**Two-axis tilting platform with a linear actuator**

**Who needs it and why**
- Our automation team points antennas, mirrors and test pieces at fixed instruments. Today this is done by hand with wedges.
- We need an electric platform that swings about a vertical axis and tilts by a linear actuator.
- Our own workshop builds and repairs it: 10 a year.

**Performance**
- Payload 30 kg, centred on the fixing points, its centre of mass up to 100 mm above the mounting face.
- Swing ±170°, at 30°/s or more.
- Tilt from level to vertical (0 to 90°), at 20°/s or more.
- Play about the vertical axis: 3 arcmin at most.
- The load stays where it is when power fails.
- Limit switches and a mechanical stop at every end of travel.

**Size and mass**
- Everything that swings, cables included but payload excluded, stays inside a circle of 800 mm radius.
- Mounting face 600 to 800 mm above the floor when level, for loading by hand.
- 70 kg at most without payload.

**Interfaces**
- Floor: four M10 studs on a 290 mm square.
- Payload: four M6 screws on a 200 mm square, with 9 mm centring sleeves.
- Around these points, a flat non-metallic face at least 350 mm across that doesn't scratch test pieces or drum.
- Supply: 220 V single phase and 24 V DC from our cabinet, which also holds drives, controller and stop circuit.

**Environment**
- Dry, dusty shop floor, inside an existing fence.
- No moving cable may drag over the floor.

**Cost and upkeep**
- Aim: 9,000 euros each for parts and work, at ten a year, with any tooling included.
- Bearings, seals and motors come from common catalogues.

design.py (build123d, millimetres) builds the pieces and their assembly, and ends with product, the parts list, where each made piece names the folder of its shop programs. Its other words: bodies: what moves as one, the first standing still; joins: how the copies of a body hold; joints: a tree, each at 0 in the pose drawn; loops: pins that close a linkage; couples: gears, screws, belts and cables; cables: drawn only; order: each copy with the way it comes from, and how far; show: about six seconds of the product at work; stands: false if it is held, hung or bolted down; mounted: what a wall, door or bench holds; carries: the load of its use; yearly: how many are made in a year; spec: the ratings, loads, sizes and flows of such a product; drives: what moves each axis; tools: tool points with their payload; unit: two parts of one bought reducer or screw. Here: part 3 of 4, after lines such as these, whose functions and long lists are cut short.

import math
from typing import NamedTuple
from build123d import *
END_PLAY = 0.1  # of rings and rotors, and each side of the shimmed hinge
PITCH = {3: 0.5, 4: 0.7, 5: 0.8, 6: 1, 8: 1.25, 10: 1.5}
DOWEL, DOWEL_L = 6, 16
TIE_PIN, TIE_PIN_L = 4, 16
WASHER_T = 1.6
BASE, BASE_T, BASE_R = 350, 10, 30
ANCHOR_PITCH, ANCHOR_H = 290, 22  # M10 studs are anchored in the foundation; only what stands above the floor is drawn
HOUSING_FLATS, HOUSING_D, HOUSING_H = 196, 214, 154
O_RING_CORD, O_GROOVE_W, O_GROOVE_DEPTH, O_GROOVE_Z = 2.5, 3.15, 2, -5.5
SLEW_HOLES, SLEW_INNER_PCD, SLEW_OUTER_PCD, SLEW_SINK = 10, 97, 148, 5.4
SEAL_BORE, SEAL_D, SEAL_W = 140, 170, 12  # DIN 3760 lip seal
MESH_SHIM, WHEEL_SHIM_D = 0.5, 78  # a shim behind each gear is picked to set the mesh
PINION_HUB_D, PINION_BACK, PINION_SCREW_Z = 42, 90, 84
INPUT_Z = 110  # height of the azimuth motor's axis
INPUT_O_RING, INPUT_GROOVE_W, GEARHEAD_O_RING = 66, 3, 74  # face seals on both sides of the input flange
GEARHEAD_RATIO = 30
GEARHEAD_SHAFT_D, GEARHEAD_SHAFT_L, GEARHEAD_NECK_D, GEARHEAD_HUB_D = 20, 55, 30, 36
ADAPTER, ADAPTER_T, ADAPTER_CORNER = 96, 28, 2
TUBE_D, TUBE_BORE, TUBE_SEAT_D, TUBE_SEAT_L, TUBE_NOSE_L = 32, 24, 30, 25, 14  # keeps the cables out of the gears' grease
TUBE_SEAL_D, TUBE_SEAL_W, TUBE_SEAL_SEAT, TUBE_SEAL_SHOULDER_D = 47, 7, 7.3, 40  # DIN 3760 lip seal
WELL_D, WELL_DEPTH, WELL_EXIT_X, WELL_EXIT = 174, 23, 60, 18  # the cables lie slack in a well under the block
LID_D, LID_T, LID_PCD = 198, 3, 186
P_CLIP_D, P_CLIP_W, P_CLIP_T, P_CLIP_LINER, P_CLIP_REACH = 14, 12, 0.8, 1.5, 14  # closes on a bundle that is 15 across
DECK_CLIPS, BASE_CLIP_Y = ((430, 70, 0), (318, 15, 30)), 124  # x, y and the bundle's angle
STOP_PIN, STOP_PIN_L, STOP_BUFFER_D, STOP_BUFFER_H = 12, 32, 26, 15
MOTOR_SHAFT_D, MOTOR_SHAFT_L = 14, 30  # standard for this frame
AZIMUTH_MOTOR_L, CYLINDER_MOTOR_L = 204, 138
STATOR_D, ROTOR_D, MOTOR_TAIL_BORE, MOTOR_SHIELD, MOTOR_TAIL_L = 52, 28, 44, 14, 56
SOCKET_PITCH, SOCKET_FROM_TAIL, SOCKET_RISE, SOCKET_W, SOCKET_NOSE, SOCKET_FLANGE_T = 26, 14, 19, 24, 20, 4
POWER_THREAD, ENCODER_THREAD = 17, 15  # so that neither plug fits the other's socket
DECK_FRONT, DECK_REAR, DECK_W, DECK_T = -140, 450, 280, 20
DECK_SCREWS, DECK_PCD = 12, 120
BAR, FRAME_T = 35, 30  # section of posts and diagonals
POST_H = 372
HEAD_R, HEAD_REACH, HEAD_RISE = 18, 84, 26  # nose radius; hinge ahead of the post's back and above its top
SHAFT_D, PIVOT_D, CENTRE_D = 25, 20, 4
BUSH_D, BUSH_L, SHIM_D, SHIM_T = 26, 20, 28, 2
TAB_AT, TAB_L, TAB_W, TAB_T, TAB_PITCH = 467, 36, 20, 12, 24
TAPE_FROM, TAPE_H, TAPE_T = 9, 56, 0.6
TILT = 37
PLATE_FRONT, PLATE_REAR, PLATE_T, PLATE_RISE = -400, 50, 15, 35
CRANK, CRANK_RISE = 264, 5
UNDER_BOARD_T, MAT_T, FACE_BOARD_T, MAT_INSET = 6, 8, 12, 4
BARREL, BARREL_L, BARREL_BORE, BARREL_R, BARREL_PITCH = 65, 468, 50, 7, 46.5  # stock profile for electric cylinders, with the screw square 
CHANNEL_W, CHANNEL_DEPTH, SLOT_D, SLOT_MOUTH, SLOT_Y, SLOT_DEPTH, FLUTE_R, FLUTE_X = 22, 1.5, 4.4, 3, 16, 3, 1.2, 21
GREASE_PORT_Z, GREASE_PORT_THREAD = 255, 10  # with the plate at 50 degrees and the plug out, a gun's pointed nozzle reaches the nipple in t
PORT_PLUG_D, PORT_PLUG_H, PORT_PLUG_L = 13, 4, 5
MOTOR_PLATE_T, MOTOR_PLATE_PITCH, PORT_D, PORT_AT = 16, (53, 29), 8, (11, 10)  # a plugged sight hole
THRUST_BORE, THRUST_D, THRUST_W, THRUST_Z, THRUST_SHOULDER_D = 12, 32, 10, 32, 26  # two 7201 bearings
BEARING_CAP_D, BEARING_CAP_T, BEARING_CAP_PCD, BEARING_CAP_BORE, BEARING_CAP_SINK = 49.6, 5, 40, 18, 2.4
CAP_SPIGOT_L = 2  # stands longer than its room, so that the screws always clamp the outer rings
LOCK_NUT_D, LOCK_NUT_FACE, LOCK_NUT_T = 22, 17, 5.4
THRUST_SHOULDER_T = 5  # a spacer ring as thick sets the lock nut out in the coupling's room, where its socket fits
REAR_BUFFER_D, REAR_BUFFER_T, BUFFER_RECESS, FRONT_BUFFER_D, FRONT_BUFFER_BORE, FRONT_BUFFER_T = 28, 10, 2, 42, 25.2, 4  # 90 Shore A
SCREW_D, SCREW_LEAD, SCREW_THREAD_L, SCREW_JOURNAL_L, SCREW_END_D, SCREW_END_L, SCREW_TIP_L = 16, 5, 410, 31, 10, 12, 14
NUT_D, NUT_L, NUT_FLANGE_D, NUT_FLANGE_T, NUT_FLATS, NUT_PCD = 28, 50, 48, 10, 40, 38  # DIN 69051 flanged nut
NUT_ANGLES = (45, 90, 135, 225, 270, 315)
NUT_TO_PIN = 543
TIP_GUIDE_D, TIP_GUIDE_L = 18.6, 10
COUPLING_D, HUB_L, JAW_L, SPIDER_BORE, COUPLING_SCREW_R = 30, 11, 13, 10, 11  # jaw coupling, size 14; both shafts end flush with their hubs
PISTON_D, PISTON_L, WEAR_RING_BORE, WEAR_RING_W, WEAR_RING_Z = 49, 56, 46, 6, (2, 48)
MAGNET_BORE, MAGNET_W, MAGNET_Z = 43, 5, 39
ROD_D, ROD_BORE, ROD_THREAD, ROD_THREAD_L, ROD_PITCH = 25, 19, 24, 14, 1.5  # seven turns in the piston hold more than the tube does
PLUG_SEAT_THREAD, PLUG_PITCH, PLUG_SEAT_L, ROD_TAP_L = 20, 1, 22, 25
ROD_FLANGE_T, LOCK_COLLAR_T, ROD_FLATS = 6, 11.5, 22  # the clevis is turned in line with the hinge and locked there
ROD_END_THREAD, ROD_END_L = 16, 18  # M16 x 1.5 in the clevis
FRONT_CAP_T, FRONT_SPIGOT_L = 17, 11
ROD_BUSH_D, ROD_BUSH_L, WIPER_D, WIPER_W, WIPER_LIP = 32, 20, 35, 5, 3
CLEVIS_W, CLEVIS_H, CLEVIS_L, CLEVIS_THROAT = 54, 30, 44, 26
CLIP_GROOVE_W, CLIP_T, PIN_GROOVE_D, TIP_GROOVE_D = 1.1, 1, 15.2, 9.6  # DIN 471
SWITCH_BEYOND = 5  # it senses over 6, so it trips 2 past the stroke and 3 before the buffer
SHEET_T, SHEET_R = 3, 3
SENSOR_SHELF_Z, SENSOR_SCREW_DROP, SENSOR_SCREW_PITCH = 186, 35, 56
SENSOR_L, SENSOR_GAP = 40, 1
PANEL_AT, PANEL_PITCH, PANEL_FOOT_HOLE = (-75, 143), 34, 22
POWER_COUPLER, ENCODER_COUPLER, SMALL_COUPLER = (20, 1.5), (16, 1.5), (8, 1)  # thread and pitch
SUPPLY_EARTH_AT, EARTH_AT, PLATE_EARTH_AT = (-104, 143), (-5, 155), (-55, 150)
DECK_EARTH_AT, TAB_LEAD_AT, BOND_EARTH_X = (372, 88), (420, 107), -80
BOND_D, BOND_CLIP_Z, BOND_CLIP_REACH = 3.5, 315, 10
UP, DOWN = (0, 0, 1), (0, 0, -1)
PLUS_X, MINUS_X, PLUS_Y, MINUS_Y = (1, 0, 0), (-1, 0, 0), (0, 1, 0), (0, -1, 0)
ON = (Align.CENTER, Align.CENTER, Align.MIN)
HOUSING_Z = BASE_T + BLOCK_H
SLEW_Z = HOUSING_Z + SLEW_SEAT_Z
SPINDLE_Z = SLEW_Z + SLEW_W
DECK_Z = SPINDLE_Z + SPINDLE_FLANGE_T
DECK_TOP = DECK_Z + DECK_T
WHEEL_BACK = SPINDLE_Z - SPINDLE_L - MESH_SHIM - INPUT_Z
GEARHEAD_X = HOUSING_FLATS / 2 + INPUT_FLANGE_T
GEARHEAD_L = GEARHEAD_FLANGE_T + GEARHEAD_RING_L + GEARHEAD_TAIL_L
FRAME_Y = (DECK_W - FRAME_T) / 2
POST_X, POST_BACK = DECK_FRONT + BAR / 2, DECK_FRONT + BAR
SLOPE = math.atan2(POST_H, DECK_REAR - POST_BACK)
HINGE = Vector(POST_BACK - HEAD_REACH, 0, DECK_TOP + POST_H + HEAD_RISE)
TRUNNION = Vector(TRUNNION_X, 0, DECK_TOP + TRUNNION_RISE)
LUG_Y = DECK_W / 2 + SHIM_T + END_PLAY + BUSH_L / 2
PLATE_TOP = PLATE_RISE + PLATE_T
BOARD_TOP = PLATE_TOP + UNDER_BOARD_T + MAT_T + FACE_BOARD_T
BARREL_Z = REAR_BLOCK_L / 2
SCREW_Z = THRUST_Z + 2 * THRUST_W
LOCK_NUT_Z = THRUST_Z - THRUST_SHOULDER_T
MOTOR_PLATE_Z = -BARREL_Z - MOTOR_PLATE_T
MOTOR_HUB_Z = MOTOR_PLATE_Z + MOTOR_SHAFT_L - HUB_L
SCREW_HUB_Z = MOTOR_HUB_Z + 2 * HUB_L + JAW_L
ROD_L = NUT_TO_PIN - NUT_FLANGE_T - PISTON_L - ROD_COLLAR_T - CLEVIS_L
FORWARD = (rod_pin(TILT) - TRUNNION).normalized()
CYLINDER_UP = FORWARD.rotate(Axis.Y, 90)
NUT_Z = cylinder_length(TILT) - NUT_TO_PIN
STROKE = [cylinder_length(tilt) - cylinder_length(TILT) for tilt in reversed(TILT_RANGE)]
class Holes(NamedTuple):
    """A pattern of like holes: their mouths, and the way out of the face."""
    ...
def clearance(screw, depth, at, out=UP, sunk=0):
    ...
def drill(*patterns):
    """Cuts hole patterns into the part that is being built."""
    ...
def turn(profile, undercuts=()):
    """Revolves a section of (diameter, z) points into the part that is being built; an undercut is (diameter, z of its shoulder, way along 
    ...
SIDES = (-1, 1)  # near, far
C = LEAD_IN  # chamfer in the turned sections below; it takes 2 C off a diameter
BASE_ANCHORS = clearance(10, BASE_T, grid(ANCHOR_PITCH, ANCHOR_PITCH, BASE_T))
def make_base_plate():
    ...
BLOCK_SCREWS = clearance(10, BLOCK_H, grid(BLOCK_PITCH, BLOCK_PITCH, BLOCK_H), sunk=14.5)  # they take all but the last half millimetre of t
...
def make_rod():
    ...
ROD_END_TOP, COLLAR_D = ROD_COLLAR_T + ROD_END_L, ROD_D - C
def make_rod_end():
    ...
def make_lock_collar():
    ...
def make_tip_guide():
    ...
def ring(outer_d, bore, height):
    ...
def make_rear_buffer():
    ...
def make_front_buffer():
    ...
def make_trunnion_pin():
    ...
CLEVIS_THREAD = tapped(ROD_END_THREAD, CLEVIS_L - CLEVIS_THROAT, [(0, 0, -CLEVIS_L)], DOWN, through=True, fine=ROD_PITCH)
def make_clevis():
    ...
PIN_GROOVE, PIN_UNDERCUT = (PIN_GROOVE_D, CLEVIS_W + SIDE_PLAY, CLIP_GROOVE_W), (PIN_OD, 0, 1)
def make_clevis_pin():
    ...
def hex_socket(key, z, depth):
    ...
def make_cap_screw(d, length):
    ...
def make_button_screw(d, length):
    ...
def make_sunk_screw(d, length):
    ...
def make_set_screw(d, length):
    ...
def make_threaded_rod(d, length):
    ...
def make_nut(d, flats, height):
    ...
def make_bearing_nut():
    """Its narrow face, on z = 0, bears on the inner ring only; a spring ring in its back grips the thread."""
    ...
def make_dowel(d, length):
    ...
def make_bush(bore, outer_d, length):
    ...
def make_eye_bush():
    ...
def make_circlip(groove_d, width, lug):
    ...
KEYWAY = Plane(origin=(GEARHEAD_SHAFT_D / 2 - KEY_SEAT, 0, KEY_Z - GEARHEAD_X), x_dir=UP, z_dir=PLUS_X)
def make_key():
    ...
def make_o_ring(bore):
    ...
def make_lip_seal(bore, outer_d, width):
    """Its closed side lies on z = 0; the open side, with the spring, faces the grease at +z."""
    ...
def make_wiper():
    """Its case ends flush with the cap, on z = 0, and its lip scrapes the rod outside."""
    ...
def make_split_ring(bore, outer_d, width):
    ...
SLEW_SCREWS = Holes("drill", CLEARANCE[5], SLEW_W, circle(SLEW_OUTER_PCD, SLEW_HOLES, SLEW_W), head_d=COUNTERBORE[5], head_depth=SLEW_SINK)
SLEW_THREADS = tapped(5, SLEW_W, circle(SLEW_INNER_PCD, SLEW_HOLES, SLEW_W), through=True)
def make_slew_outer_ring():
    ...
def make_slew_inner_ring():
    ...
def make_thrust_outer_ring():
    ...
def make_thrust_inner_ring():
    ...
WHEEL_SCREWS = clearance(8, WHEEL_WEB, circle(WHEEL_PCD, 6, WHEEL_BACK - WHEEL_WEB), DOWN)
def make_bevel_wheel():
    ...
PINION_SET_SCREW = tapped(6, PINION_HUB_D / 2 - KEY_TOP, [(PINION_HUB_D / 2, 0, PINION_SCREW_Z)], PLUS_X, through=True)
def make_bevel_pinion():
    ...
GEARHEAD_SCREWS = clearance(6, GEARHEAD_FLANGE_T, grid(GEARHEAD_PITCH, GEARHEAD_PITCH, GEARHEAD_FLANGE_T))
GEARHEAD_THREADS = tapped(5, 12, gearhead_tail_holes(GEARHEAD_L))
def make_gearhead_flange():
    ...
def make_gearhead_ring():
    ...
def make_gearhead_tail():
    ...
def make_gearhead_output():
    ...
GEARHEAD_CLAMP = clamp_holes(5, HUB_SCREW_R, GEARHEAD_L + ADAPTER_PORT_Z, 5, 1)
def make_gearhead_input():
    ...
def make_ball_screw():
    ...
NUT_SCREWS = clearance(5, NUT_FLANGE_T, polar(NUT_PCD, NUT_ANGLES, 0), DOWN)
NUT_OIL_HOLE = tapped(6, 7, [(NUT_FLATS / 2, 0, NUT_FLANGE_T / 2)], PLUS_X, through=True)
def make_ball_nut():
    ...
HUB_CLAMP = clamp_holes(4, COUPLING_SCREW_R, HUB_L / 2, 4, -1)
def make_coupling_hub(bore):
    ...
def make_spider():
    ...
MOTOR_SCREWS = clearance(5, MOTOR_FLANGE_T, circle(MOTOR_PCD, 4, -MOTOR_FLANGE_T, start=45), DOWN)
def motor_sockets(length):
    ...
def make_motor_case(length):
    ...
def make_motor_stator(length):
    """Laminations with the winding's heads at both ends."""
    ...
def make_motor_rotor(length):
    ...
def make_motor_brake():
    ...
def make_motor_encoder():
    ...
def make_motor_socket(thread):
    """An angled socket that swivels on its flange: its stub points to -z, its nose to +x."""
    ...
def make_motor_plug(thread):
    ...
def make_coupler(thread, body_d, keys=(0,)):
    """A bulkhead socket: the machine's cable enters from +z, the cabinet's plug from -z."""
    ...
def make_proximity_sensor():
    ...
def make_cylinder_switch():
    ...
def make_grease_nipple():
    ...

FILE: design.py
def make_flush_nipple():
    """A funnel for the gun's pointed nozzle, with a closed floor behind it."""
    with BuildPart() as nipple:
        turn([(2.5, -5.5), (4.8, -5.5), (6, -4.9), (6, 3), (5, 3), (2, 1.5), (0, 1.5), (0, 0), (2.5, 0)])
        with BuildSketch():
            RegularPolygon(3.5, 6, major_radius=False, rotation=30)
            Circle(2.5, mode=Mode.SUBTRACT)
        extrude(amount=3)
    return nipple.part


def make_port_plug():
    with BuildPart() as plug:
        turn([(0, -PORT_PLUG_L), (GREASE_PORT_THREAD - 2 * C, -PORT_PLUG_L), (GREASE_PORT_THREAD, C - PORT_PLUG_L), (GREASE_PORT_THREAD, 0), (PORT_PLUG_D, 0),
              (PORT_PLUG_D, PORT_PLUG_H - 2 * C), (PORT_PLUG_D - 4 * C, PORT_PLUG_H), (0, PORT_PLUG_H)])
        hex_socket(5, PORT_PLUG_H, 5)
    return plug.part


def make_hole_plug():
    with BuildPart() as plug:
        turn([(0, -6), (PORT_D - 1, -6), (PORT_D + 0.1, -5), (PORT_D + 0.1, 0), (11, 0), (11, 1), (9, 1.6), (0, 1.6)])
    return plug.part


TERMINAL_T, TERMINAL_L, LOCK_WASHER_T = 0.8, 17, 0.6


def make_lock_washer(d):
    """Its teeth bite through the anodising."""
    with BuildPart() as washer:
        Cylinder(d, LOCK_WASHER_T, align=ON)
        Hole(d / 2 + 0.15)
        with PolarLocations(d, 12):
            Box(d / 2, 0.8, LOCK_WASHER_T, align=ON, mode=Mode.SUBTRACT)
    return washer.part


def make_ring_terminal():
    with BuildPart() as terminal:
        Cylinder(4.75, TERMINAL_T, align=ON)
        Box(9, 3.4, TERMINAL_T, align=(Align.MIN, Align.CENTER, Align.MIN))
        with BuildSketch(Plane.YZ.offset(7)):
            with Locations((0, 2.5)):
                Circle(2.4)
        extrude(amount=TERMINAL_L - 7)
        Hole(2.65)
    return terminal.part


P_CLIP_RISE, P_CLIP_LEGS = P_CLIP_D / 2 + P_CLIP_LINER + P_CLIP_T, 2 * P_CLIP_T + 0.2
BOND_CLIP_LEG = 2


def make_p_clip():
    """The bundle runs along y above the origin; both legs point to +x."""
    loop, bend, end, upper = P_CLIP_RISE - P_CLIP_T / 2, 1.5 + P_CLIP_T / 2, P_CLIP_REACH + P_CLIP_W / 2, P_CLIP_LEGS - P_CLIP_T / 2
    fall = math.degrees(math.asin((P_CLIP_RISE - upper - bend) / (loop + bend)))
    knee = (loop + bend) * math.cos(math.radians(fall))
    with BuildPart() as band:
        with BuildLine(Plane.XZ) as path:
            Line((end, P_CLIP_T / 2), (0, P_CLIP_T / 2))
            CenterArc((0, P_CLIP_RISE), loop, -90, -270 - fall)
            CenterArc((knee, upper + bend), bend, 180 - fall, 90 + fall)
            Line((knee, upper), (end, upper))
        with BuildSketch(Plane(origin=(end, 0, P_CLIP_T / 2), x_dir=PLUS_Y, z_dir=MINUS_X)):
            Rectangle(P_CLIP_W, P_CLIP_T)
        sweep(path=path.line)
        drill(Holes("drill", 5.3, P_CLIP_LEGS, [(P_CLIP_REACH, 0, P_CLIP_LEGS)]))
        fillet(band.edges().filter_by(Axis.Z).group_by(Axis.X)[-1], 0.4 * P_CLIP_W)
    return band.part


def make_p_clip_liner():
    with BuildPart() as liner:
        with BuildSketch(Plane.YZ) as channel:  # grips the band's edges
            with Locations((0, P_CLIP_T + P_CLIP_LINER)):
                Rectangle(P_CLIP_W + 2.4, 2 * P_CLIP_T + P_CLIP_LINER, align=(Align.CENTER, Align.MAX))
            with Locations((0, P_CLIP_T / 2)):
                Rectangle(P_CLIP_W + 0.1, P_CLIP_T + 0.1, mode=Mode.SUBTRACT)
            Rectangle(P_CLIP_W - 4, 2 * P_CLIP_T, align=(Align.CENTER, Align.MAX), mode=Mode.SUBTRACT)
        revolve(channel.sketch, axis=Axis((0, 0, P_CLIP_RISE), PLUS_Y), revolution_arc=290)
        split(bisect_by=Plane.XY)  # the screw presses its lips flat
    return liner.part


def make_bond_clip():
    """The wire runs along x above the origin; the leg points to +y."""
    with BuildPart() as clip:
        with BuildSketch(Plane.YZ):
            with Locations((0, BOND_D / 2 + BOND_CLIP_LEG)):
                Circle(BOND_D / 2 + BOND_CLIP_LEG - 0.1)
            Rectangle(BOND_CLIP_REACH + 6, BOND_CLIP_LEG, align=(Align.MIN, Align.MIN))
            with Locations((0, BOND_D / 2 + BOND_CLIP_LEG)):
                Circle(BOND_D / 2, mode=Mode.SUBTRACT)
        extrude(amount=P_CLIP_W / 2, both=True)
        drill(clearance(5, BOND_CLIP_LEG, [(0, BOND_CLIP_REACH, BOND_CLIP_LEG)]))
    return clip.part


BOND_Y = (FRAME_T + BOND_D) / 2 + 0.3


def make_tape():
    """Wound round the far post and the platform's bonding wire."""
    over = BOND_Y + BOND_D / 2 + 0.3
    lap = [(BAR / 2, -FRAME_T / 2), (BAR / 2, FRAME_T / 2), (2, over), (-2, over), (-BAR / 2, FRAME_T / 2), (-BAR / 2, -FRAME_T / 2)]
    with BuildPart() as tape:
        with BuildSketch():
            Polygon(*lap, align=None)
            offset(amount=TAPE_T)
            Polygon(*lap, align=None, mode=Mode.SUBTRACT)
        extrude(amount=TAPE_H)
    return tape.part


# ---------------------------------------------------------------- where the units stand
BLOCK_AT, HOUSING_AT, SPINDLE_AT, DECK_AT = Pos(0, 0, BASE_T), Pos(0, 0, HOUSING_Z), Pos(0, 0, SPINDLE_Z), Pos(0, 0, DECK_Z)
APEX = Plane(origin=(0, 0, INPUT_Z), x_dir=UP, z_dir=PLUS_X).location
INPUT_FLANGE_AT, GEARHEAD_AT = APEX * Pos(0, 0, HOUSING_FLATS / 2), APEX * Pos(0, 0, GEARHEAD_X)
ADAPTER_AT = GEARHEAD_AT * Pos(0, 0, GEARHEAD_L)
AZIMUTH_MOTOR_AT = Plane(origin=(GEARHEAD_X + GEARHEAD_L + ADAPTER_T, 0, INPUT_Z), x_dir=MINUS_Y, z_dir=MINUS_X).location
SENSOR_BRACKET_AT = Plane(origin=(0, HOUSING_FLATS / 2, SENSOR_SHELF_Z), x_dir=PLUS_Y, z_dir=DOWN).location
SENSOR_Z = DECK_Z - SHEET_T - SENSOR_GAP
CAM_AT, LID_AT, STOP_AT = Pos(0, 0, DECK_Z - SHEET_T) * CAM_SEAT, Pos(0, 0, BASE_T - LID_T), HOUSING_AT * STOP_SEAT
PANEL_PLACE = Pos(*PANEL_AT, BASE_T)
POSTS = [Pos(POST_X, s * FRAME_Y, DECK_TOP) for s in SIDES]
HEADS = [Pos(HINGE.X, s * FRAME_Y, HINGE.Z) for s in SIDES]
DIAGONALS = [Pos(POST_BACK, s * FRAME_Y, DECK_TOP + POST_H) * Rot(0, math.degrees(SLOPE), 0) for s in SIDES]
TAB_PLACE = DIAGONALS[1] * Pos(TAB_AT, FRAME_T / 2, 0)
BRACKETS = [Pos(TRUNNION.X, s * BRACKET_Y, TRUNNION.Z) * Rot(90, 0, 0) for s in SIDES]
PLATFORM = Pos(HINGE) * Rot(0, -TILT, 0)
LUGS = [PLATFORM * Pos(0, s * LUG_Y, 0) * Rot(-90, 0, 0) for s in SIDES]
EYE_AT = PLATFORM * Pos(-CRANK, 0, CRANK_RISE) * Rot(-90, 0, 0)
FACE_BOARD_AT = PLATFORM * Pos(0, 0, BOARD_TOP - FACE_BOARD_T)
CYLINDER = Plane(origin=TRUNNION, x_dir=CYLINDER_UP, z_dir=FORWARD).location
BARREL_AT, FRONT_CAP_AT, BEARING_CAP_AT = [CYLINDER * Pos(0, 0, z) for z in (BARREL_Z, BARREL_Z + BARREL_L, SCREW_Z + CAP_SPIGOT_L)]
CYLINDER_MOTOR_AT, SCREW_AT, NUT_AT = [CYLINDER * Pos(0, 0, z) for z in (MOTOR_PLATE_Z, SCREW_Z, NUT_Z)]
MOTOR_HUB_AT, SCREW_HUB_AT = CYLINDER * Pos(0, 0, MOTOR_HUB_Z), CYLINDER * Pos(0, 0, SCREW_HUB_Z) * Rot(0, 0, 90) * Rot(180, 0, 0)
PISTON_AT = NUT_AT * Pos(0, 0, NUT_FLANGE_T)
ROD_AT = PISTON_AT * Pos(0, 0, PISTON_L)
CLEVIS_AT = NUT_AT * Pos(0, 0, NUT_TO_PIN)
PIN_AT = CLEVIS_AT * Pos(0, -CLEVIS_W / 2, 0) * Rot(-90, 0, 0)
SWITCH_Z = [NUT_Z + NUT_FLANGE_T + MAGNET_Z + MAGNET_W / 2 + travel + s * SWITCH_BEYOND for s, travel in zip(SIDES, STROKE)]
SWITCHES = [CYLINDER * Pos(-SLOT_X, s * SLOT_Y, z) for s, z in zip(SIDES, SWITCH_Z)]
P_CLIPS = [DECK_AT * at for at in DECK_CLIP_SEATS] + [Pos(WELL_EXIT_X, BASE_CLIP_Y, BASE_T)]
BOND_CLIP_PLACE = POSTS[1] * Plane(origin=(0, FRAME_T / 2, BOND_CLIP_Z), x_dir=UP, z_dir=PLUS_Y).location
CLIP_SCREWS = [at * Pos(P_CLIP_REACH, 0, P_CLIP_LEGS) for at in P_CLIPS] + [BOND_CLIP_PLACE * Pos(0, BOND_CLIP_REACH, BOND_CLIP_LEG)]


def sockets(motor_at, length, nose):
    return [motor_at * Plane(origin=p, x_dir=nose, z_dir=MINUS_X).location for p in motor_sockets(length).at]


SOCKETS = sockets(AZIMUTH_MOTOR_AT, AZIMUTH_MOTOR_L, UP) + sockets(CYLINDER_MOTOR_AT, CYLINDER_MOTOR_L, DOWN)
PLUGS = [at * Pos(SOCKET_NOSE, 0, SOCKET_RISE) * Rot(0, 90, 0) for at in SOCKETS]

EARTH_POINTS = [
    Pos(*EARTH_AT, BASE_T),
    TAB_PLACE * Pos(TAB_EARTH.at[0]),
    DECK_AT * Plane(origin=BOND_EARTH.at[0], x_dir=MINUS_X, z_dir=PLUS_Y).location,
    PLATFORM * Pos(*PLATE_EARTH_AT, PLATE_RISE) * Rot(180, 0, -90),
    Pos(*DECK_EARTH_AT, DECK_Z) * Rot(180, 0, 110),
    Pos(*TAB_LEAD_AT, DECK_Z) * Rot(180, 0, 0),
]
TERMINALS = [at * Pos(0, 0, LOCK_WASHER_T) for at in EARTH_POINTS]
SUPPLY_EARTH = Pos(*SUPPLY_EARTH_AT, BASE_T)  # takes the cabinet's earth lead
MOTORS = [(AZIMUTH_MOTOR_AT, AZIMUTH_MOTOR_L), (CYLINDER_MOTOR_AT, CYLINDER_MOTOR_L)]
BRAKES, ENCODERS = [[at * Pos(0, 0, MOTOR_TAIL_L - 26 - length) for at, length in MOTORS]] * 2


def fitted(piece, places, *patterns, lift=0):
    """A copy of a screw or pin in each hole of the patterns, on each of the places."""
    return [at * seat * piece for at in (places if isinstance(places, list) else [places]) for holes in patterns for seat in holes.places(lift)]


if __name__ == "__main__":
    dowel, tie_pin = make_dowel(DOWEL, DOWEL_L), make_dowel(TIE_PIN, TIE_PIN_L)
    bush, post, head, diagonal = make_bush(PIVOT_D, BUSH_D, BUSH_L), make_post(), make_head(), make_diagonal()
    lug, bracket, trunnion_pin, eye_bush = make_hinge_lug(), make_trunnion_bracket(), make_trunnion_pin(), make_eye_bush()
    terminal, switch, sensor, pillar = make_ring_terminal(), make_cylinder_switch(), make_proximity_sensor(), make_payload_pillar()
    power_socket, power_plug = make_motor_socket(POWER_THREAD), make_motor_plug(POWER_THREAD)
    encoder_socket, encoder_plug = make_motor_socket(ENCODER_THREAD), make_motor_plug(ENCODER_THREAD)
    p_clip, p_clip_liner, clip_screw = make_p_clip(), make_p_clip_liner(), make_cap_screw(5, 10)
    thrust_outer, thrust_inner = make_thrust_outer_ring(), make_thrust_inner_ring()
    wear_ring, shim = make_split_ring(WEAR_RING_BORE, BARREL_SPIGOT_D, WEAR_RING_W - END_PLAY), ring(SHIM_D, PIVOT_D + 0.06, SHIM_T)
    thin_nut, earth_screw, stop_pin = make_nut(8, 13, 4), make_cap_screw(5, 8), make_dowel(STOP_PIN, STOP_PIN_L)
    lock_washer, half_in = make_lock_washer(5), -DOWEL_L / 2
    power_seats, encoder_seats = [[PANEL_PLACE * seat for seat in holes.places()] for holes in (POWER_COUPLERS, ENCODER_COUPLERS)]

    assembly = Compound(children=[
        Pos() * make_base_plate(),  # Base plate-1
        *fitted(make_threaded_rod(10, ANCHOR_H), Pos(), BASE_ANCHORS, lift=ANCHOR_H - BASE_T),  # Anchor stud
        *fitted(make_nut(10, 16, 8.4), Pos(), BASE_ANCHORS),  # Anchor nut
        *fitted(dowel, BLOCK_AT, BLOCK_HOLES[3], lift=half_in),  # Block dowel
        BLOCK_AT * make_adapter_block(),  # Adapter block-1
        *fitted(make_cap_screw(10, 35), BLOCK_AT, BLOCK_SCREWS),  # Block screw
        *fitted(dowel, BLOCK_AT, BLOCK_HOLES[2], lift=half_in),  # Housing dowel
        BLOCK_AT * Pos(0, 0, SUMP_Z - TUBE_SEAL_SEAT) * make_lip_seal(TUBE_SEAT_D, TUBE_SEAL_D, TUBE_SEAL_W),  # Tube seal-1
        LID_AT * make_well_lid(),  # Well lid-1
        *fitted(make_button_screw(4, 10), LID_AT, LID_SCREWS),  # Lid screw
        HOUSING_AT * make_housing(),  # Housing-1
        STOP_AT * make_stop_block(),  # Stop block-1
        *fitted(make_cap_screw(8, 65), STOP_AT, STOP_SCREWS),  # Stop screw
        *fitted(stop_pin, STOP_AT, STOP_PIN_SEAT, lift=-STOP_PIN_SEAT.depth),  # Buffer pin
        *fitted(ring(STOP_BUFFER_D, STOP_PIN - 0.2, STOP_BUFFER_H), STOP_AT, STOP_PIN_SEAT),  # Stop buffer
        HOUSING_AT * Pos(0, 0, O_GROOVE_Z + O_GROOVE_W / 2) * make_o_ring(O_GROOVE_D),  # Housing O-ring-1
        *fitted(make_grease_nipple(), HOUSING_AT, HOUSING_NIPPLE),  # Bearing nipple
        *fitted(ring(16, 8.4, WASHER_T), HOUSING_AT, HOUSING_SCREWS),  # Housing washer
        *fitted(make_cap_screw(8, 60), HOUSING_AT, HOUSING_SCREWS, lift=WASHER_T),  # Housing screw
        Pos(0, 0, SLEW_Z) * make_slew_outer_ring(),  # Slewing bearing outer ring-1
        Pos(0, 0, SLEW_Z) * make_slew_inner_ring(),  # Slewing bearing inner ring-1
        *fitted(make_cap_screw(5, 25), Pos(0, 0, SLEW_Z), SLEW_SCREWS),  # Bearing screw
        SPINDLE_AT * make_spindle(),  # Spindle-1
        Pos(0, 0, TUBE_Z) * make_cable_tube(),  # Cable tube-1
        *fitted(make_cap_screw(5, 25), SPINDLE_AT, SPINDLE_SCREWS),  # Spindle screw
        HOUSING_AT * Pos(0, 0, HOUSING_H) * Rot(180, 0, 0) * make_lip_seal(SEAL_BORE, SEAL_D, SEAL_W),  # Spindle seal-1
        Pos(0, 0, INPUT_Z + WHEEL_BACK) * make_wheel_shim(),  # Wheel shim-1
        Pos(0, 0, INPUT_Z) * make_bevel_wheel(),  # Bevel wheel-1
        *fitted(dowel, SPINDLE_AT, SPINDLE_HOLES[4], SPINDLE_HOLES[2], lift=half_in),  # Spindle dowel
        *fitted(make_cap_screw(8, 25), Pos(0, 0, INPUT_Z), WHEEL_SCREWS),  # Wheel screw
        INPUT_FLANGE_AT * make_input_flange(),  # Input flange-1
        INPUT_FLANGE_AT * Pos(0, 0, O_GROOVE_DEPTH / 2) * make_o_ring(INPUT_O_RING),  # Flange O-ring-1
        INPUT_FLANGE_AT * Pos(0, 0, REGISTER_FLOOR + O_GROOVE_DEPTH / 2) * make_o_ring(GEARHEAD_O_RING),  # Gearhead O-ring-1
        *fitted(make_cap_screw(6, 16), INPUT_FLANGE_AT, INPUT_FLANGE_SCREWS),  # Input flange screw
        GEARHEAD_AT * make_gearhead_flange(),  # Gearhead flange-1
        GEARHEAD_AT * make_gearhead_ring(),  # Gearhead ring-1
        GEARHEAD_AT * make_gearhead_tail(),  # Gearhead tail-1
        GEARHEAD_AT * make_gearhead_output(),  # Gearhead output-1
        GEARHEAD_AT * make_gearhead_input(),  # Gearhead input-1
        *fitted(make_cap_screw(6, 20), GEARHEAD_AT, GEARHEAD_SCREWS),  # Gearhead screw
        *fitted(make_cap_screw(5, 20), GEARHEAD_AT, GEARHEAD_CLAMP[0]),  # Gearhead clamp screw
        GEARHEAD_AT * KEYWAY.location * make_key(),  # Pinion key-1
        APEX * Pos(0, 0, PINION_BACK) * ring(SHIM_D, GEARHEAD_SHAFT_D + 0.06, MESH_SHIM),  # Pinion shim-1
        APEX * make_bevel_pinion(),  # Bevel pinion-1
        *fitted(make_set_screw(6, 8), APEX, PINION_SET_SCREW, lift=8 - PINION_SET_SCREW.depth),  # Pinion set screw
        ADAPTER_AT * make_motor_adapter(),  # Motor adapter-1
        *fitted(make_cap_screw(5, 30), ADAPTER_AT, ADAPTER_SCREWS),  # Adapter screw
        AZIMUTH_MOTOR_AT * make_motor_case(AZIMUTH_MOTOR_L),  # Azimuth motor case-1
        AZIMUTH_MOTOR_AT * make_motor_stator(AZIMUTH_MOTOR_L),  # Azimuth motor stator-1
        AZIMUTH_MOTOR_AT * make_motor_rotor(AZIMUTH_MOTOR_L),  # Azimuth motor rotor-1
        BRAKES[0] * make_motor_brake(),  # Azimuth motor brake-1
        ENCODERS[0] * make_motor_encoder(),  # Azimuth motor encoder-1
        *fitted(make_cap_screw(5, 20), [AZIMUTH_MOTOR_AT, CYLINDER_MOTOR_AT], MOTOR_SCREWS),  # Motor screw
        *[at * power_socket for at in SOCKETS[::2]],  # Motor socket
        *[at * power_plug for at in PLUGS[::2]],  # Motor plug
        *[at * encoder_socket for at in SOCKETS[1::2]],  # Encoder socket
        *[at * encoder_plug for at in PLUGS[1::2]],  # Encoder plug
        SENSOR_BRACKET_AT * make_sensor_bracket(),  # Sensor bracket-1
        *fitted(make_cap_screw(5, 12), SENSOR_BRACKET_AT, SENSOR_BRACKET_SCREWS),  # Sensor bracket screw
        *[Pos(x, y, SENSOR_Z) * sensor for x, y, _ in SENSORS],  # Proximity sensor
        *[Pos(x, y, SENSOR_SHELF_Z) * thin_nut for x, y, _ in SENSORS],  # Sensor nut
        PANEL_PLACE * make_connector_panel(),  # Connector panel-1
        *fitted(make_cap_screw(5, 12), PANEL_PLACE, PANEL_SCREWS),  # Panel screw
        power_seats[0] * make_coupler(POWER_COUPLER[0], 24, (0, 100)),  # Azimuth motor coupler-1
        power_seats[1] * make_coupler(POWER_COUPLER[0], 24, (0, 140)),  # Cylinder motor coupler-1
        *fitted(make_nut(POWER_COUPLER[0], 24, 3), PANEL_PLACE, POWER_COUPLERS, lift=-SHEET_T - 3),  # Motor coupler nut
        encoder_seats[0] * make_coupler(ENCODER_COUPLER[0], 20),  # Azimuth encoder coupler-1
        encoder_seats[1] * make_coupler(ENCODER_COUPLER[0], 20, (45,)),  # Cylinder encoder coupler-1
        *fitted(make_nut(ENCODER_COUPLER[0], 19, 2.8), PANEL_PLACE, ENCODER_COUPLERS, lift=-SHEET_T - 2.8),  # Encoder coupler nut
        *fitted(make_coupler(SMALL_COUPLER[0], 12), PANEL_PLACE, SMALL_COUPLERS),  # Sensor coupler
        *fitted(thin_nut, PANEL_PLACE, SMALL_COUPLERS, lift=-SHEET_T - 4),  # Sensor coupler nut
        *[at * lock_washer for at in (*EARTH_POINTS, SUPPLY_EARTH)],  # Earth lock washer
        SUPPLY_EARTH * Pos(0, 0, LOCK_WASHER_T) * earth_screw,  # Supply earth screw-1
        *[at * terminal for at in TERMINALS],  # Ring terminal
        *[at * Pos(0, 0, TERMINAL_T) * earth_screw for at in TERMINALS],  # Earth screw

        DECK_AT * make_deck(),  # Deck-1
        *fitted(make_cap_screw(8, 20), DECK_AT, DECK_RING),  # Deck screw
        *fitted(dowel, DECK_AT, DECK_DOWELS, lift=half_in),  # Deck dowel
        *fitted(dowel, DECK_AT, BRACKET_DOWELS, lift=half_in),  # Bracket dowel
        CAM_AT * make_sensor_cam(),  # Sensor cam-1
        *fitted(make_sunk_screw(3, 10), CAM_AT, CAM_SCREWS),  # Cam screw
        *fitted(stop_pin, DECK_AT, DECK_STOP_PIN, lift=-DECK_STOP_PIN.depth),  # Stop pin
        *[at * post for at in POSTS],  # Post
        *[at * diagonal for at in DIAGONALS],  # Diagonal
        *fitted(make_cap_screw(6, 25), DECK_AT, DECK_FRAME_SCREWS),  # Frame screw
        *fitted(make_cap_screw(8, 40), POSTS, POST_CROSS_SCREW),  # Diagonal screw
        *fitted(tie_pin, DECK_AT, DECK_TIE_PINS, lift=-TIE_PIN_L / 2),  # Foot pin
        *fitted(tie_pin, POSTS, POST_TIE_PIN, lift=-TIE_PIN_L / 2),  # Top pin
        *fitted(dowel, POSTS, POST_END_HOLES[3], lift=half_in),  # Head dowel
        *[at * head for at in HEADS],  # Head
        *fitted(make_cap_screw(5, 50), HEADS, HEAD_SCREWS),  # Head screw
        Pos(HINGE) * Rot(90, 0, 0) * make_hinge_shaft(),  # Hinge shaft-1
        *fitted(make_set_screw(5, 8), HEADS, HEAD_SET_SCREW, lift=SHAFT_JOURNAL_D / 2 + 8 - HEAD_R),  # Shaft set screw
        *[Pos(HINGE) * Rot(-s * 90, 0, 0) * Pos(0, 0, DECK_W / 2) * shim for s in SIDES],  # Hinge shim
        TAB_PLACE * make_earth_tab(),  # Earth tab-1
        *fitted(make_lock_washer(4), TAB_PLACE, TAB_SCREWS),  # Tab lock washer
        *fitted(make_cap_screw(4, 30), TAB_PLACE, TAB_SCREWS, lift=LOCK_WASHER_T),  # Tab screw
        POSTS[1] * Pos(0, 0, TAPE_FROM) * make_tape(),  # Tape-1
        *[at * p_clip for at in P_CLIPS],  # P-clip
        *[at * p_clip_liner for at in P_CLIPS],  # P-clip liner
        BOND_CLIP_PLACE * make_bond_clip(),  # Bonding wire clip-1
        *[at * clip_screw for at in CLIP_SCREWS],  # Clip screw
        *[at * bracket for at in BRACKETS],  # Trunnion bracket
        *[at * Pos(0, 0, -BUSH_L / 2) * bush for at in BRACKETS],  # Trunnion bush
        *fitted(make_cap_screw(6, 16), BRACKETS, BRACKET_SCREWS),  # Bracket screw

        *[at * lug for at in LUGS],  # Hinge lug
        *[at * Pos(0, 0, -BUSH_L / 2) * bush for at in LUGS],  # Hinge bush
        EYE_AT * make_rod_eye(),  # Rod eye-1
        *[EYE_AT * Rot(90 - s * 90, 0, 0) * Pos(0, 0, EYE.thick / 2) * eye_bush for s in SIDES],  # Eye bush
        PLATFORM * make_payload_plate(),  # Payload plate-1
        *fitted(dowel, PLATFORM, PLATE_DOWELS, lift=half_in),  # Plate dowel
        *fitted(make_cap_screw(8, 20), PLATFORM, PLATE_SCREWS),  # Plate screw
        PLATFORM * Pos(0, 0, PLATE_TOP) * make_under_board(),  # Under board-1
        PLATFORM * Pos(0, 0, PLATE_TOP + UNDER_BOARD_T) * make_damping_mat(),  # Damping mat-1
        *[PLATFORM * Pos(at) * pillar for at in payload_holes(PLATE_TOP)],  # Payload pillar
        FACE_BOARD_AT * make_face_board(),  # Face board-1
        *fitted(make_sunk_screw(6, 40), FACE_BOARD_AT, BOARD_SCREWS),  # Board screw

        CYLINDER * make_rear_block(),  # Rear block-1
        *fitted(trunnion_pin, CYLINDER, *REAR_BLOCK_HOLES[3:5]),  # Trunnion pin
        *[CYLINDER * Pos(0, 0, THRUST_Z + k * THRUST_W) * thrust_outer for k in (0, 1)],  # Thrust bearing outer ring
        *[CYLINDER * Pos(0, 0, THRUST_Z + k * THRUST_W) * thrust_inner for k in (0, 1)],  # Thrust bearing inner ring
        BEARING_CAP_AT * make_bearing_cap(),  # Bearing cap-1
        *fitted(make_button_screw(4, 12), BEARING_CAP_AT, BEARING_CAP_SCREWS),  # Bearing cap screw
        BEARING_CAP_AT * Pos(0, 0, BEARING_CAP_T - BUFFER_RECESS) * make_rear_buffer(),  # Rear buffer-1
        BARREL_AT * make_barrel(),  # Barrel-1
        *fitted(make_cap_screw(6, 45), CYLINDER, REAR_BLOCK_SCREWS),  # Rear block screw
        *fitted(make_port_plug(), BARREL_AT, GREASE_PORT),  # Grease port plug
        *[at * switch for at in SWITCHES],  # Cylinder switch
        FRONT_CAP_AT * make_front_cap(),  # Front cap-1
        *fitted(make_cap_screw(6, 25), FRONT_CAP_AT, FRONT_CAP_SCREWS),  # Front cap screw
        FRONT_CAP_AT * Pos(0, 0, -FRONT_SPIGOT_L) * make_bush(ROD_D, ROD_BUSH_D, ROD_BUSH_L),  # Rod bush-1
        FRONT_CAP_AT * Pos(0, 0, FRONT_CAP_T) * make_wiper(),  # Rod seal-1
        CYLINDER_MOTOR_AT * make_motor_plate(),  # Motor plate-1
        *fitted(make_cap_screw(4, 20), CYLINDER_MOTOR_AT, MOTOR_PLATE_SCREWS),  # Motor plate screw
        *fitted(make_hole_plug(), CYLINDER_MOTOR_AT, MOTOR_PLATE_PORT),  # Hole plug
        CYLINDER_MOTOR_AT * make_motor_case(CYLINDER_MOTOR_L),  # Cylinder motor case-1
        CYLINDER_MOTOR_AT * make_motor_stator(CYLINDER_MOTOR_L),  # Cylinder motor stator-1
        CYLINDER_MOTOR_AT * make_motor_rotor(CYLINDER_MOTOR_L),  # Cylinder motor rotor-1
        BRAKES[1] * make_motor_brake(),  # Cylinder motor brake-1
        ENCODERS[1] * make_motor_encoder(),  # Cylinder motor encoder-1
        MOTOR_HUB_AT * make_coupling_hub(MOTOR_SHAFT_D),  # Motor hub-1
        MOTOR_HUB_AT * Pos(0, 0, HUB_L) * make_spider(),  # Coupling spider-1
        SCREW_HUB_AT * make_coupling_hub(SCREW_END_D),  # Screw hub-1
        *fitted(make_cap_screw(4, 12), [MOTOR_HUB_AT, SCREW_HUB_AT], HUB_CLAMP[0]),  # Hub screw
        SCREW_AT * make_ball_screw(),  # Ball screw-1
        CYLINDER * Pos(0, 0, LOCK_NUT_Z) * ring(LOCK_NUT_FACE, THRUST_BORE + 0.06, THRUST_SHOULDER_T),  # Spacer ring-1
        CYLINDER * Pos(0, 0, LOCK_NUT_Z) * make_bearing_nut(),  # Lock nut-1
        SCREW_AT * Pos(0, 0, SCREW_THREAD_L) * make_tip_guide(),  # Tip guide-1
        SCREW_AT * Pos(0, 0, SCREW_THREAD_L + TIP_GUIDE_L) * make_circlip(TIP_GROOVE_D, 1.8, 3.3),  # Tip circlip-1
        NUT_AT * make_ball_nut(),  # Ball nut-1
        *fitted(make_flush_nipple(), NUT_AT, NUT_OIL_HOLE),  # Grease nipple
        *fitted(make_button_screw(5, 20), NUT_AT, NUT_SCREWS),  # Nut screw
        PISTON_AT * make_piston(),  # Piston-1
        PISTON_AT * make_guide_key(),  # Guide key-1
        *[PISTON_AT * Pos(0, 0, z + END_PLAY / 2) * wear_ring for z in WEAR_RING_Z],  # Wear ring
        PISTON_AT * Pos(0, 0, MAGNET_Z + END_PLAY / 2) * make_split_ring(MAGNET_BORE, PISTON_D, MAGNET_W - END_PLAY),  # Magnet ring-1
        ROD_AT * make_rod(),  # Rod-1
        ROD_AT * make_front_buffer(),  # Front buffer-1
        ROD_AT * Pos(0, 0, ROD_L) * make_rod_end(),  # Rod end-1
        CLEVIS_AT * Pos(0, 0, -CLEVIS_L - LOCK_COLLAR_T) * make_lock_collar(),  # Lock collar-1
        CLEVIS_AT * make_clevis(),  # Clevis-1
        PIN_AT * make_clevis_pin(),  # Clevis pin-1
        PIN_AT * Pos(0, 0, PIN_GROOVE[1]) * make_circlip(PIN_GROOVE_D, 2.2, 3.7),  # Pin circlip-1
    ])

# ---------------------------------------------------------------- parts list
ALUMINIUM, STEEL, PIN_STEEL, SHEET_STEEL = "aluminium 6061-T6", "steel C45", "alloy steel 42CrMo4", "mild steel S235"
CLEAR_ANODISED, BLACK_ANODISED = "anodised aluminium", "black anodised"
MADE = {
    "Base plate": (SHEET_STEEL, "zinc steel"),
    "Adapter block": (ALUMINIUM, "bright aluminium"),
    "Housing": (ALUMINIUM, BLACK_ANODISED),
    "Spindle": (STEEL, "blackened steel"),
    "Input flange": (ALUMINIUM, BLACK_ANODISED),
    "Motor adapter": (ALUMINIUM, CLEAR_ANODISED),
    "Sensor bracket": (SHEET_STEEL, "zinc steel"),
    "Connector panel": (SHEET_STEEL, "zinc steel"),
    "Deck": (ALUMINIUM, CLEAR_ANODISED),
    "Post": (ALUMINIUM, CLEAR_ANODISED),
    "Diagonal": (ALUMINIUM, CLEAR_ANODISED),
    "Head": (ALUMINIUM, CLEAR_ANODISED),
    "Earth tab": (ALUMINIUM, CLEAR_ANODISED),
    "Hinge shaft": (PIN_STEEL, "chrome"),
    "Trunnion bracket": (ALUMINIUM, BLACK_ANODISED),
    "Hinge lug": (ALUMINIUM, BLACK_ANODISED),
    "Rod eye": (ALUMINIUM, BLACK_ANODISED),
    "Payload plate": (ALUMINIUM, BLACK_ANODISED),
    "Under board": ("plywood", "#96655c paint"),
    "Damping mat": ("rubber EPDM", "black rubber"),
    "Face board": ("plywood", "#8a625c paint"),
    "Rear block": (ALUMINIUM, BLACK_ANODISED),
    "Trunnion pin": (PIN_STEEL, "blackened steel"),
    "Bearing cap": (ALUMINIUM, "aluminium"),
    "Rear buffer": ("rubber NBR", "black rubber"),
    "Barrel": ("aluminium 6063-T6", "bright anodised aluminium"),
    "Front cap": (ALUMINIUM, BLACK_ANODISED),
    "Motor plate": (ALUMINIUM, BLACK_ANODISED),
    "Tip guide": ("acetal (POM)", "white plastic"),
    "Piston": (ALUMINIUM, "aluminium"),
    "Guide key": ("acetal (POM)", "white plastic"),
    "Rod": (STEEL, "chrome"),
    "Front buffer": ("rubber NBR", "black rubber"),
    "Rod end": (STEEL, "chrome"),
    "Clevis": (STEEL, "blackened steel"),
    "Clevis pin": (PIN_STEEL, "blackened steel"),
    "Lock collar": (STEEL, "chrome"),
    "Wheel shim": ("steel DC01", "steel"),
    "Cable tube": (ALUMINIUM, CLEAR_ANODISED),
    "Well lid": ("acetal (POM)", "black plastic"),
    "Stop block": (ALUMINIUM, BLACK_ANODISED),
    "Sensor cam": (SHEET_STEEL, "zinc steel"),
    "Payload pillar": (ALUMINIUM, CLEAR_ANODISED),
}

# All screws but those of the boards, the earth terminals and their tab, and both threads of the rod, go in with medium thread locker; it isn't drawn or listed as a join
FASTENERS = {  # designation and number of copies
    "Anchor stud": (f"ROD M10x{ANCHOR_H}", 4), "Anchor nut": ("ISO4032 M10", 4),
    "Block screw": ("ISO4762 M10x35", 4), "Housing screw": ("ISO4762 M8x60", 4), "Housing washer": ("ISO7089 M8", 4),
    "Bearing screw": ("ISO4762 M5x25", SLEW_HOLES), "Spindle screw": ("ISO4762 M5x25", SLEW_HOLES), "Wheel screw": ("ISO4762 M8x25", 6),
    "Input flange screw": ("ISO4762 M6x16", 4), "Gearhead screw": ("ISO4762 M6x20", 4), "Gearhead clamp screw": ("ISO4762 M5x20", 1), "Pinion set screw": ("ISO4026 M6x8", 1),
    "Adapter screw": ("ISO4762 M5x30", 4), "Motor screw": ("ISO4762 M5x20", 8), "Sensor bracket screw": ("ISO4762 M5x12", 2), "Sensor nut": ("ISO4035 M8x1", 3),
    "Panel screw": ("ISO4762 M5x12", 2), "Earth screw": ("ISO4762 M5x8", len(TERMINALS)), "Deck screw": ("ISO4762 M8x20", DECK_SCREWS), "Cam screw": ("ISO10642 M3x10", 2),
    "Frame screw": ("ISO4762 M6x25", 8), "Diagonal screw": ("ISO4762 M8x40", 2), "Head screw": ("ISO4762 M5x50", 8), "Shaft set screw": ("ISO4026 M5x8", 2),
    "Tab screw": ("ISO4762 M4x30", 2), "Clip screw": ("ISO4762 M5x10", 4), "Bracket screw": ("ISO4762 M6x16", 4), "Plate screw": ("ISO4762 M8x20", 6),
    "Bearing cap screw": ("ISO7380 M4x12", 4), "Rear block screw": ("ISO4762 M6x45", 4), "Front cap screw": ("ISO4762 M6x25", 4),
    "Motor plate screw": ("ISO4762 M4x20", 4), "Hub screw": ("ISO4762 M4x12", 2), "Nut screw": ("ISO7380 M5x20", len(NUT_ANGLES)),
    "Sensor coupler nut": ("ISO4035 M8x1", 5), "Supply earth screw": ("ISO4762 M5x8", 1), "Stop screw": ("ISO4762 M8x65", 2), "Lid screw": ("ISO7380 M4x10", 4),
    "Block dowel": ("ISO2338 6x16", 2), "Housing dowel": ("ISO2338 6x16", 1), "Spindle dowel": ("ISO2338 6x16", 2), "Deck dowel": ("ISO2338 6x16", 4), "Bracket dowel": ("ISO2338 6x16", 4),
    "Head dowel": ("ISO2338 6x16", 2), "Plate dowel": ("ISO2338 6x16", 6), "Foot pin": ("ISO2338 4x16", 2), "Top pin": ("ISO2338 4x16", 2),
}
BLACK_FASTENERS = ("Anchor stud", "Anchor nut", "Plate screw", "Front cap screw", "Motor plate screw")


def each(piece, *numbers):
    """Names of a piece's copies: those numbers, or all copies of a fastener."""
    return [f"{piece}-{k}" for k in numbers or range(1, FASTENERS[piece][1] + 1)]


def first(*pieces):
    return [f"{piece}-1" for piece in pieces]


def pair(*pieces):
    return [name for piece in pieces for name in each(piece, 1, 2)]


def bought(name, material, finish, grams, *threads):
    return {"bought": name, "material": material, "finish": finish, "grams": grams, **({"threads": list(threads)} if threads else {})}


def thread(male, d, pitch, start, end):
    start, end = [p if isinstance(p, tuple) else (0, 0, p) for p in (start, end)]
    return {"male": male, "d": d, "pitch": pitch, "from": start, "to": end}


def connector(piece, kind, d):
    """A motor's socket and its cable's plug."""
    nose = thread(True, d, 1, (SOCKET_NOSE, 0, SOCKET_RISE), (SOCKET_NOSE + 10, 0, SOCKET_RISE))
    return {
        f"{piece} socket": bought(f"angled M{d} motor socket, rotatable, keyed, {kind}", "zinc", "nickel", 45, thread(True, 12, 1, 0, -5), nose),
        f"{piece} plug": bought(f"straight M{d} cable plug, keyed, {kind}", "zinc", "nickel", 60, thread(False, d, 1, 0, 11)),
    }


def servo(axis, length, grams):
    name = f"AC servo motor 60 mm, 400 W, 220 V, 1.27 N m, 3000 rpm, {length} long, with 24 V 1.5 N m holding brake and 17-bit multi-turn encoder"
    return {
        f"{axis} motor case": bought(name, "aluminium", "#1c1c1c paint", grams[0], *motor_sockets(length).threads()),
        f"{axis} motor stator": bought(name, "steel", "copper", grams[1]),
        f"{axis} motor rotor": bought(name, "steel", "bright steel", grams[2]),
        f"{axis} motor brake": bought(name, "steel", "zinc steel", 280),
        f"{axis} motor encoder": bought(name, "pa6", "green plastic", 40),
    }


SLEWING_BEARING = "bolted crossed roller bearing 80 x 165 x 22, static 50.9 kN"
GEARHEAD = f"planetary gearbox, two stages, {GEARHEAD_RATIO}:1, 98 round, 120 N m, keyed shaft 20"
THRUST_BEARING = "angular contact ball bearing 7201 B, 12 x 32 x 10"
BALL_SCREW = f"ball screw and nut 16 x 5, thread {SCREW_THREAD_L} long, 13.5 kN"
STOP_DOWEL = bought("hardened dowel pin 12 m6 x 32, steel, ISO 8734", "bearing steel", "ground steel", 28)
P_CLIP = "P-clip 14 mm, band 12 wide, rubber-lined steel, M5"
BRONZE = ("sintered bronze SINT-A50, oil-soaked", "brass")
UNITS = {
    **servo("Azimuth", AZIMUTH_MOTOR_L, (620, 900, 480)),
    **servo("Cylinder", CYLINDER_MOTOR_L, (480, 560, 300)),
    "Slewing bearing outer ring": bought(SLEWING_BEARING, "bearing steel", "ground steel", 1479),
    "Slewing bearing inner ring": bought(SLEWING_BEARING, "bearing steel", "ground steel", 1121, *SLEW_THREADS.threads()),
    "Spindle seal": bought("rotary shaft seal 140 x 170 x 12, type A, nbr", "rubber", "black rubber", 150),
    "Tube seal": bought("rotary shaft seal 30 x 47 x 7, type A, nbr", "rubber", "black rubber", 15.8),
    "Stop pin": STOP_DOWEL,
    "Buffer pin": STOP_DOWEL,
    "Stop buffer": bought("polyurethane spring bush 12 x 26 x 15, 90 Shore A", "rubber", "red rubber", 7.6),
    **{f"{place} O-ring": {"bought": f"ORING {bore}x{O_RING_CORD}"} for place, bore in (("Housing", O_GROOVE_D), ("Flange", INPUT_O_RING), ("Gearhead", GEARHEAD_O_RING))},
    "Pinion shim": bought("shim ring 20 x 28 x 0.5, steel, DIN 988", "steel strip, cold rolled", "steel", 1.2),
    "Bevel wheel": bought("straight bevel gear, module 2.5, 60 teeth, case-hardened", "steel", "grey steel", 1300),
    "Bevel pinion": bought("straight bevel gear, module 2.5, 20 teeth, case-hardened", "steel", "grey steel", 290, *PINION_SET_SCREW.threads()),
    "Pinion key": bought("parallel key DIN6885 A 6 x 6 x 32, steel C45", "steel C45", "bright steel", 8.7),
    "Gearhead flange": bought(GEARHEAD, "steel", "blackened steel", 700),
    "Gearhead ring": bought(GEARHEAD, "steel", "#b4b8be paint", 1100),
    "Gearhead tail": bought(GEARHEAD, "aluminium", BLACK_ANODISED, 400, *GEARHEAD_THREADS.threads()),
    "Gearhead output": bought(GEARHEAD, "steel", "bright steel", 1100),
    "Gearhead input": bought(GEARHEAD, "steel", "bright steel", 500, *GEARHEAD_CLAMP[1].threads()),
    **connector("Motor", "power and brake, 6 poles, 630 V, 14 A", POWER_THREAD),
    **connector("Encoder", "signal, 12 poles, 60 V, 3 A", ENCODER_THREAD),
    **{f"{axis} motor coupler": bought(f"M17 bulkhead socket with cable gland, key coding {code}, 6 poles, 630 V, 14 A", "zinc", "nickel", 55, thread(True, *POWER_COUPLER, 0, -16))
       for axis, code in (("Azimuth", 1), ("Cylinder", 2))},
    **{f"{axis} encoder coupler": bought(f"M12 bulkhead socket with cable gland, {code}-coded, 8 poles, 30 V, 0.5 A", "zinc", "nickel", 35, thread(True, *ENCODER_COUPLER, 0, -16))
       for axis, code in (("Azimuth", "A"), ("Cylinder", "X"))},
    "Encoder coupler nut": bought("hex lock nut M16x1.5, 19 across flats, 2.8 high", "brass", "nickel", 3.1, thread(False, *ENCODER_COUPLER, 0, 2.8)),
    "Motor coupler nut": bought("hex lock nut M20x1.5, 24 across flats, 3 high", "brass", "nickel", 5.3, thread(False, *POWER_COUPLER, 0, 3)),
    "Sensor coupler": bought("M8 bulkhead socket with cable gland, keyed, 3 pins, 60 V, 3 A", "brass", "nickel", 14, thread(True, *SMALL_COUPLER, 0, -16)),
    "Proximity sensor": bought("inductive proximity sensor M8 x 1, 2 mm, PNP, normally closed, 24 V", "stainless steel", "nickel", 12, thread(True, 8, 1, 0, 6 - SENSOR_L)),
    "Cylinder switch": bought("magnetic cylinder switch for a 4 mm C-slot, with its clamp, normally closed, 24 V", "pa6", "black plastic", 3),
    "Earth lock washer": bought("toothed lock washer DIN 6798 A, M5", "spring steel", "zinc steel", 0.3),
    "Tab lock washer": bought("toothed lock washer DIN 6798 A, M4", "spring steel", "zinc steel", 0.14),
    "Ring terminal": bought("crimp ring terminal M5, 1.5-2.5 mm2", "copper, tinned", "tin", 1),
    "P-clip": bought(P_CLIP, "zinc steel", "zinc steel", 6.3),
    "P-clip liner": {**bought(P_CLIP, "rubber", "black rubber", 1.5), "flexible": True},
    "Bonding wire clip": bought("P-clip 3.5 mm, band 12 wide, nylon, M5", "pa6", "black plastic", 1),
    "Tape": {**bought("self-adhesive PVC tape, 19 wide, black", "PVC", "black plastic", 5), "flexible": True},
    "Hinge shim": bought("shim ring 20 x 28 x 2, steel, DIN 988", "steel strip, cold rolled", "steel", 4.7),
    "Hinge bush": bought("sintered bronze bush 20 x 26 x 20", *BRONZE, 28.6),
    "Trunnion bush": bought("sintered bronze bush 20 x 26 x 20", *BRONZE, 28.6),
    "Rod bush": bought("sintered bronze bush 25 x 32 x 20", *BRONZE, 41),
    "Eye bush": bought("flanged sintered bronze bush 16 x 22 x 12", *BRONZE, 19),
    "Board screw": bought("countersunk screw M6 x 40, hexagon socket 4, polyamide", "pa6", "black plastic", 1.5, thread(True, 6, PITCH[6], -4, -40)),
    "Thrust bearing outer ring": bought(THRUST_BEARING, "bearing steel", "ground steel", 21),
    "Thrust bearing inner ring": bought(THRUST_BEARING, "bearing steel", "ground steel", 16),
    "Spacer ring": bought("ground spacer ring 12 x 17 x 5, steel", "steel", "ground steel", 4.4),
    "Lock nut": bought("self-locking bearing nut M12 x 1, slotted, 22 x 5.4", "steel", "bright steel", 8, thread(False, THRUST_BORE, 1, -LOCK_NUT_T, 0)),
    "Ball screw": bought(BALL_SCREW, "bearing steel", "bright steel", 640, thread(True, SCREW_D, SCREW_LEAD, 0, SCREW_THREAD_L), thread(True, THRUST_BORE, 1, -SCREW_JOURNAL_L, LOCK_NUT_Z + 2 - SCREW_Z)),
    "Ball nut": bought(BALL_SCREW, "bearing steel", "grey steel", 220, thread(False, SCREW_D, SCREW_LEAD, 0, NUT_L), *NUT_OIL_HOLE.threads()),
    "Motor hub": bought("jaw coupling clamp hub, size 14, bore 14", "aluminium", "aluminium", 19, *HUB_CLAMP[1].threads()),
    "Screw hub": bought("jaw coupling clamp hub, size 14, bore 10", "aluminium", "aluminium", 21, *HUB_CLAMP[1].threads()),
    "Coupling spider": bought("jaw coupling spider, size 14, 98 Shore A, 12.5 N m", "TPU", "red plastic", 5),
    "Wear ring": {**bought("split piston wear ring 50 x 46 x 6", "acetal", "white plastic", 2.5), "flexible": True},
    "Magnet ring": {**bought("split rubber-bonded piston magnet ring 49 x 43 x 5", "rubber", "dark grey", 8), "flexible": True},
    "Rod seal": bought("rod wiper seal 25 x 35 x 5/8, steel-cased, nbr", "rubber", "black rubber", 4),
    "Tip circlip": {**bought("shaft circlip DIN 471 10 x 1, groove 9.6 x 1.1", "spring steel", "blackened spring steel", 0.4), "flexible": True},
    "Pin circlip": {**bought("shaft circlip DIN 471 16 x 1, groove 15.2 x 1.1", "spring steel", "blackened spring steel", 0.8), "flexible": True},
    "Grease nipple": bought("flush grease nipple M6, DIN 3405 A", "zinc steel", "zinc steel", 1.6, thread(True, 6, 1, -5.5, 0)),
    "Grease port plug": bought("blanking plug M10x1, thread 5 long, hexagon socket 5", "brass", "nickel", 6, thread(True, GREASE_PORT_THREAD, 1, -PORT_PLUG_L, 0)),
    "Bearing nipple": bought("grease nipple M6, DIN 71412 A, straight", "zinc steel", "zinc steel", 3.1, thread(True, 6, 1, -5.5, 0)),
    "Hole plug": bought("hole plug 8, domed", "LDPE", "dark grey plastic", 0.4),
}
PIECES = {
    **{name: {"folder": name.lower().replace(" ", "_"), "material": material, "finish": finish} for name, (material, finish) in MADE.items()},
    **{name: {"bought": size, "finish": "blackened steel" if name in BLACK_FASTENERS else "steel" if "ISO2338" in size else "zinc steel"} for name, (size, _) in FASTENERS.items()},
    **UNITS,
}
PIECES["Piston"]["threads"] = [thread(False, ROD_THREAD, ROD_PITCH, NUT_SEAT_L, PISTON_L)]
PIECES["Rod"]["threads"] = [thread(True, ROD_THREAD, ROD_PITCH, -ROD_THREAD_L, ROD_RELIEF[1]), thread(False, PLUG_SEAT_THREAD, PLUG_PITCH, ROD_L - ROD_TAP_L, ROD_L)]
PIECES["Rod end"]["threads"] = [thread(True, PLUG_SEAT_THREAD, PLUG_PITCH, -PLUG_SEAT_L, -2), thread(True, ROD_END_THREAD, ROD_PITCH, ROD_FLANGE_T + 3, ROD_END_TOP)]
PIECES["Lock collar"]["threads"] = [thread(False, ROD_END_THREAD, ROD_PITCH, 0, LOCK_COLLAR_T)]
PIECES["Clevis"]["threads"] = CLEVIS_THREAD.threads()


def motor_parts(axis):
    return first(*[f"{axis} motor {part}" for part in ("case", "stator", "brake", "encoder")])


PILLARS = each("Payload pillar", 1, 2, 3, 4)
FACE_SCREWS = each("Board screw", *range(1, 9))
BODIES = {
    "base": first("Base plate"),
    "deck": first("Slewing bearing inner ring", "Spindle", "Cable tube", "Wheel shim", "Bevel wheel", "Deck", "Sensor cam", "Stop pin", "Hinge shaft", "Earth tab", "Tape", "Bonding wire clip")
    + pair("Post", "Diagonal", "Head", "Hinge shim", "Trunnion bracket", "Trunnion bush", "Tab lock washer", "P-clip", "P-clip liner") + each("Clip screw", 1, 2, 4)
    + [name for piece in ("Earth lock washer", "Ring terminal", "Earth screw") for name in each(piece, 2, 3, 5, 6)]
    + [name for piece in ("Spindle screw", "Spindle dowel", "Wheel screw", "Deck screw", "Deck dowel", "Bracket dowel", "Cam screw", "Frame screw", "Diagonal screw", "Foot pin", "Top pin",
                          "Head dowel", "Head screw", "Shaft set screw", "Tab screw", "Bracket screw") for name in each(piece)],
    "pinion": first("Gearhead output", "Pinion shim", "Pinion key", "Bevel pinion", "Pinion set screw"),
    "azimuth rotor": first("Azimuth motor rotor", "Gearhead input", "Gearhead clamp screw"),
    "platform": first("Rod eye", "Payload plate", "Under board", "Damping mat", "Face board") + pair("Hinge lug", "Hinge bush", "Eye bush")
    + PILLARS + each("Plate dowel") + each("Plate screw") + FACE_SCREWS + ["Earth lock washer-4", "Ring terminal-4", "Earth screw-4"],
    "cylinder": first("Rear block", "Bearing cap", "Rear buffer", "Barrel", "Grease port plug", "Front cap", "Rod bush", "Rod seal", "Motor plate", "Hole plug") + motor_parts("Cylinder")
    + pair("Trunnion pin", "Thrust bearing outer ring", "Cylinder switch") + each("Motor screw", 5, 6, 7, 8) + ["Motor socket-2", "Motor plug-2", "Encoder socket-2", "Encoder plug-2"]
    + each("Bearing cap screw") + each("Rear block screw") + each("Front cap screw") + each("Motor plate screw"),
    "screw": first("Cylinder motor rotor", "Motor hub", "Coupling spider", "Screw hub", "Ball screw", "Spacer ring", "Lock nut", "Tip guide", "Tip circlip") + pair("Hub screw", "Thrust bearing inner ring"),
    "rod": first("Ball nut", "Grease nipple", "Piston", "Guide key", "Magnet ring", "Rod", "Front buffer", "Rod end", "Lock collar", "Clevis", "Clevis pin", "Pin circlip") + pair("Wear ring") + each("Nut screw"),
}


def joined(how, copies, *hosts):
    """Each copy joined to its host; the hosts share the copies evenly, in order."""
    return [[name, hosts[k * len(hosts) // len(copies)], how] for k, name in enumerate(copies)]
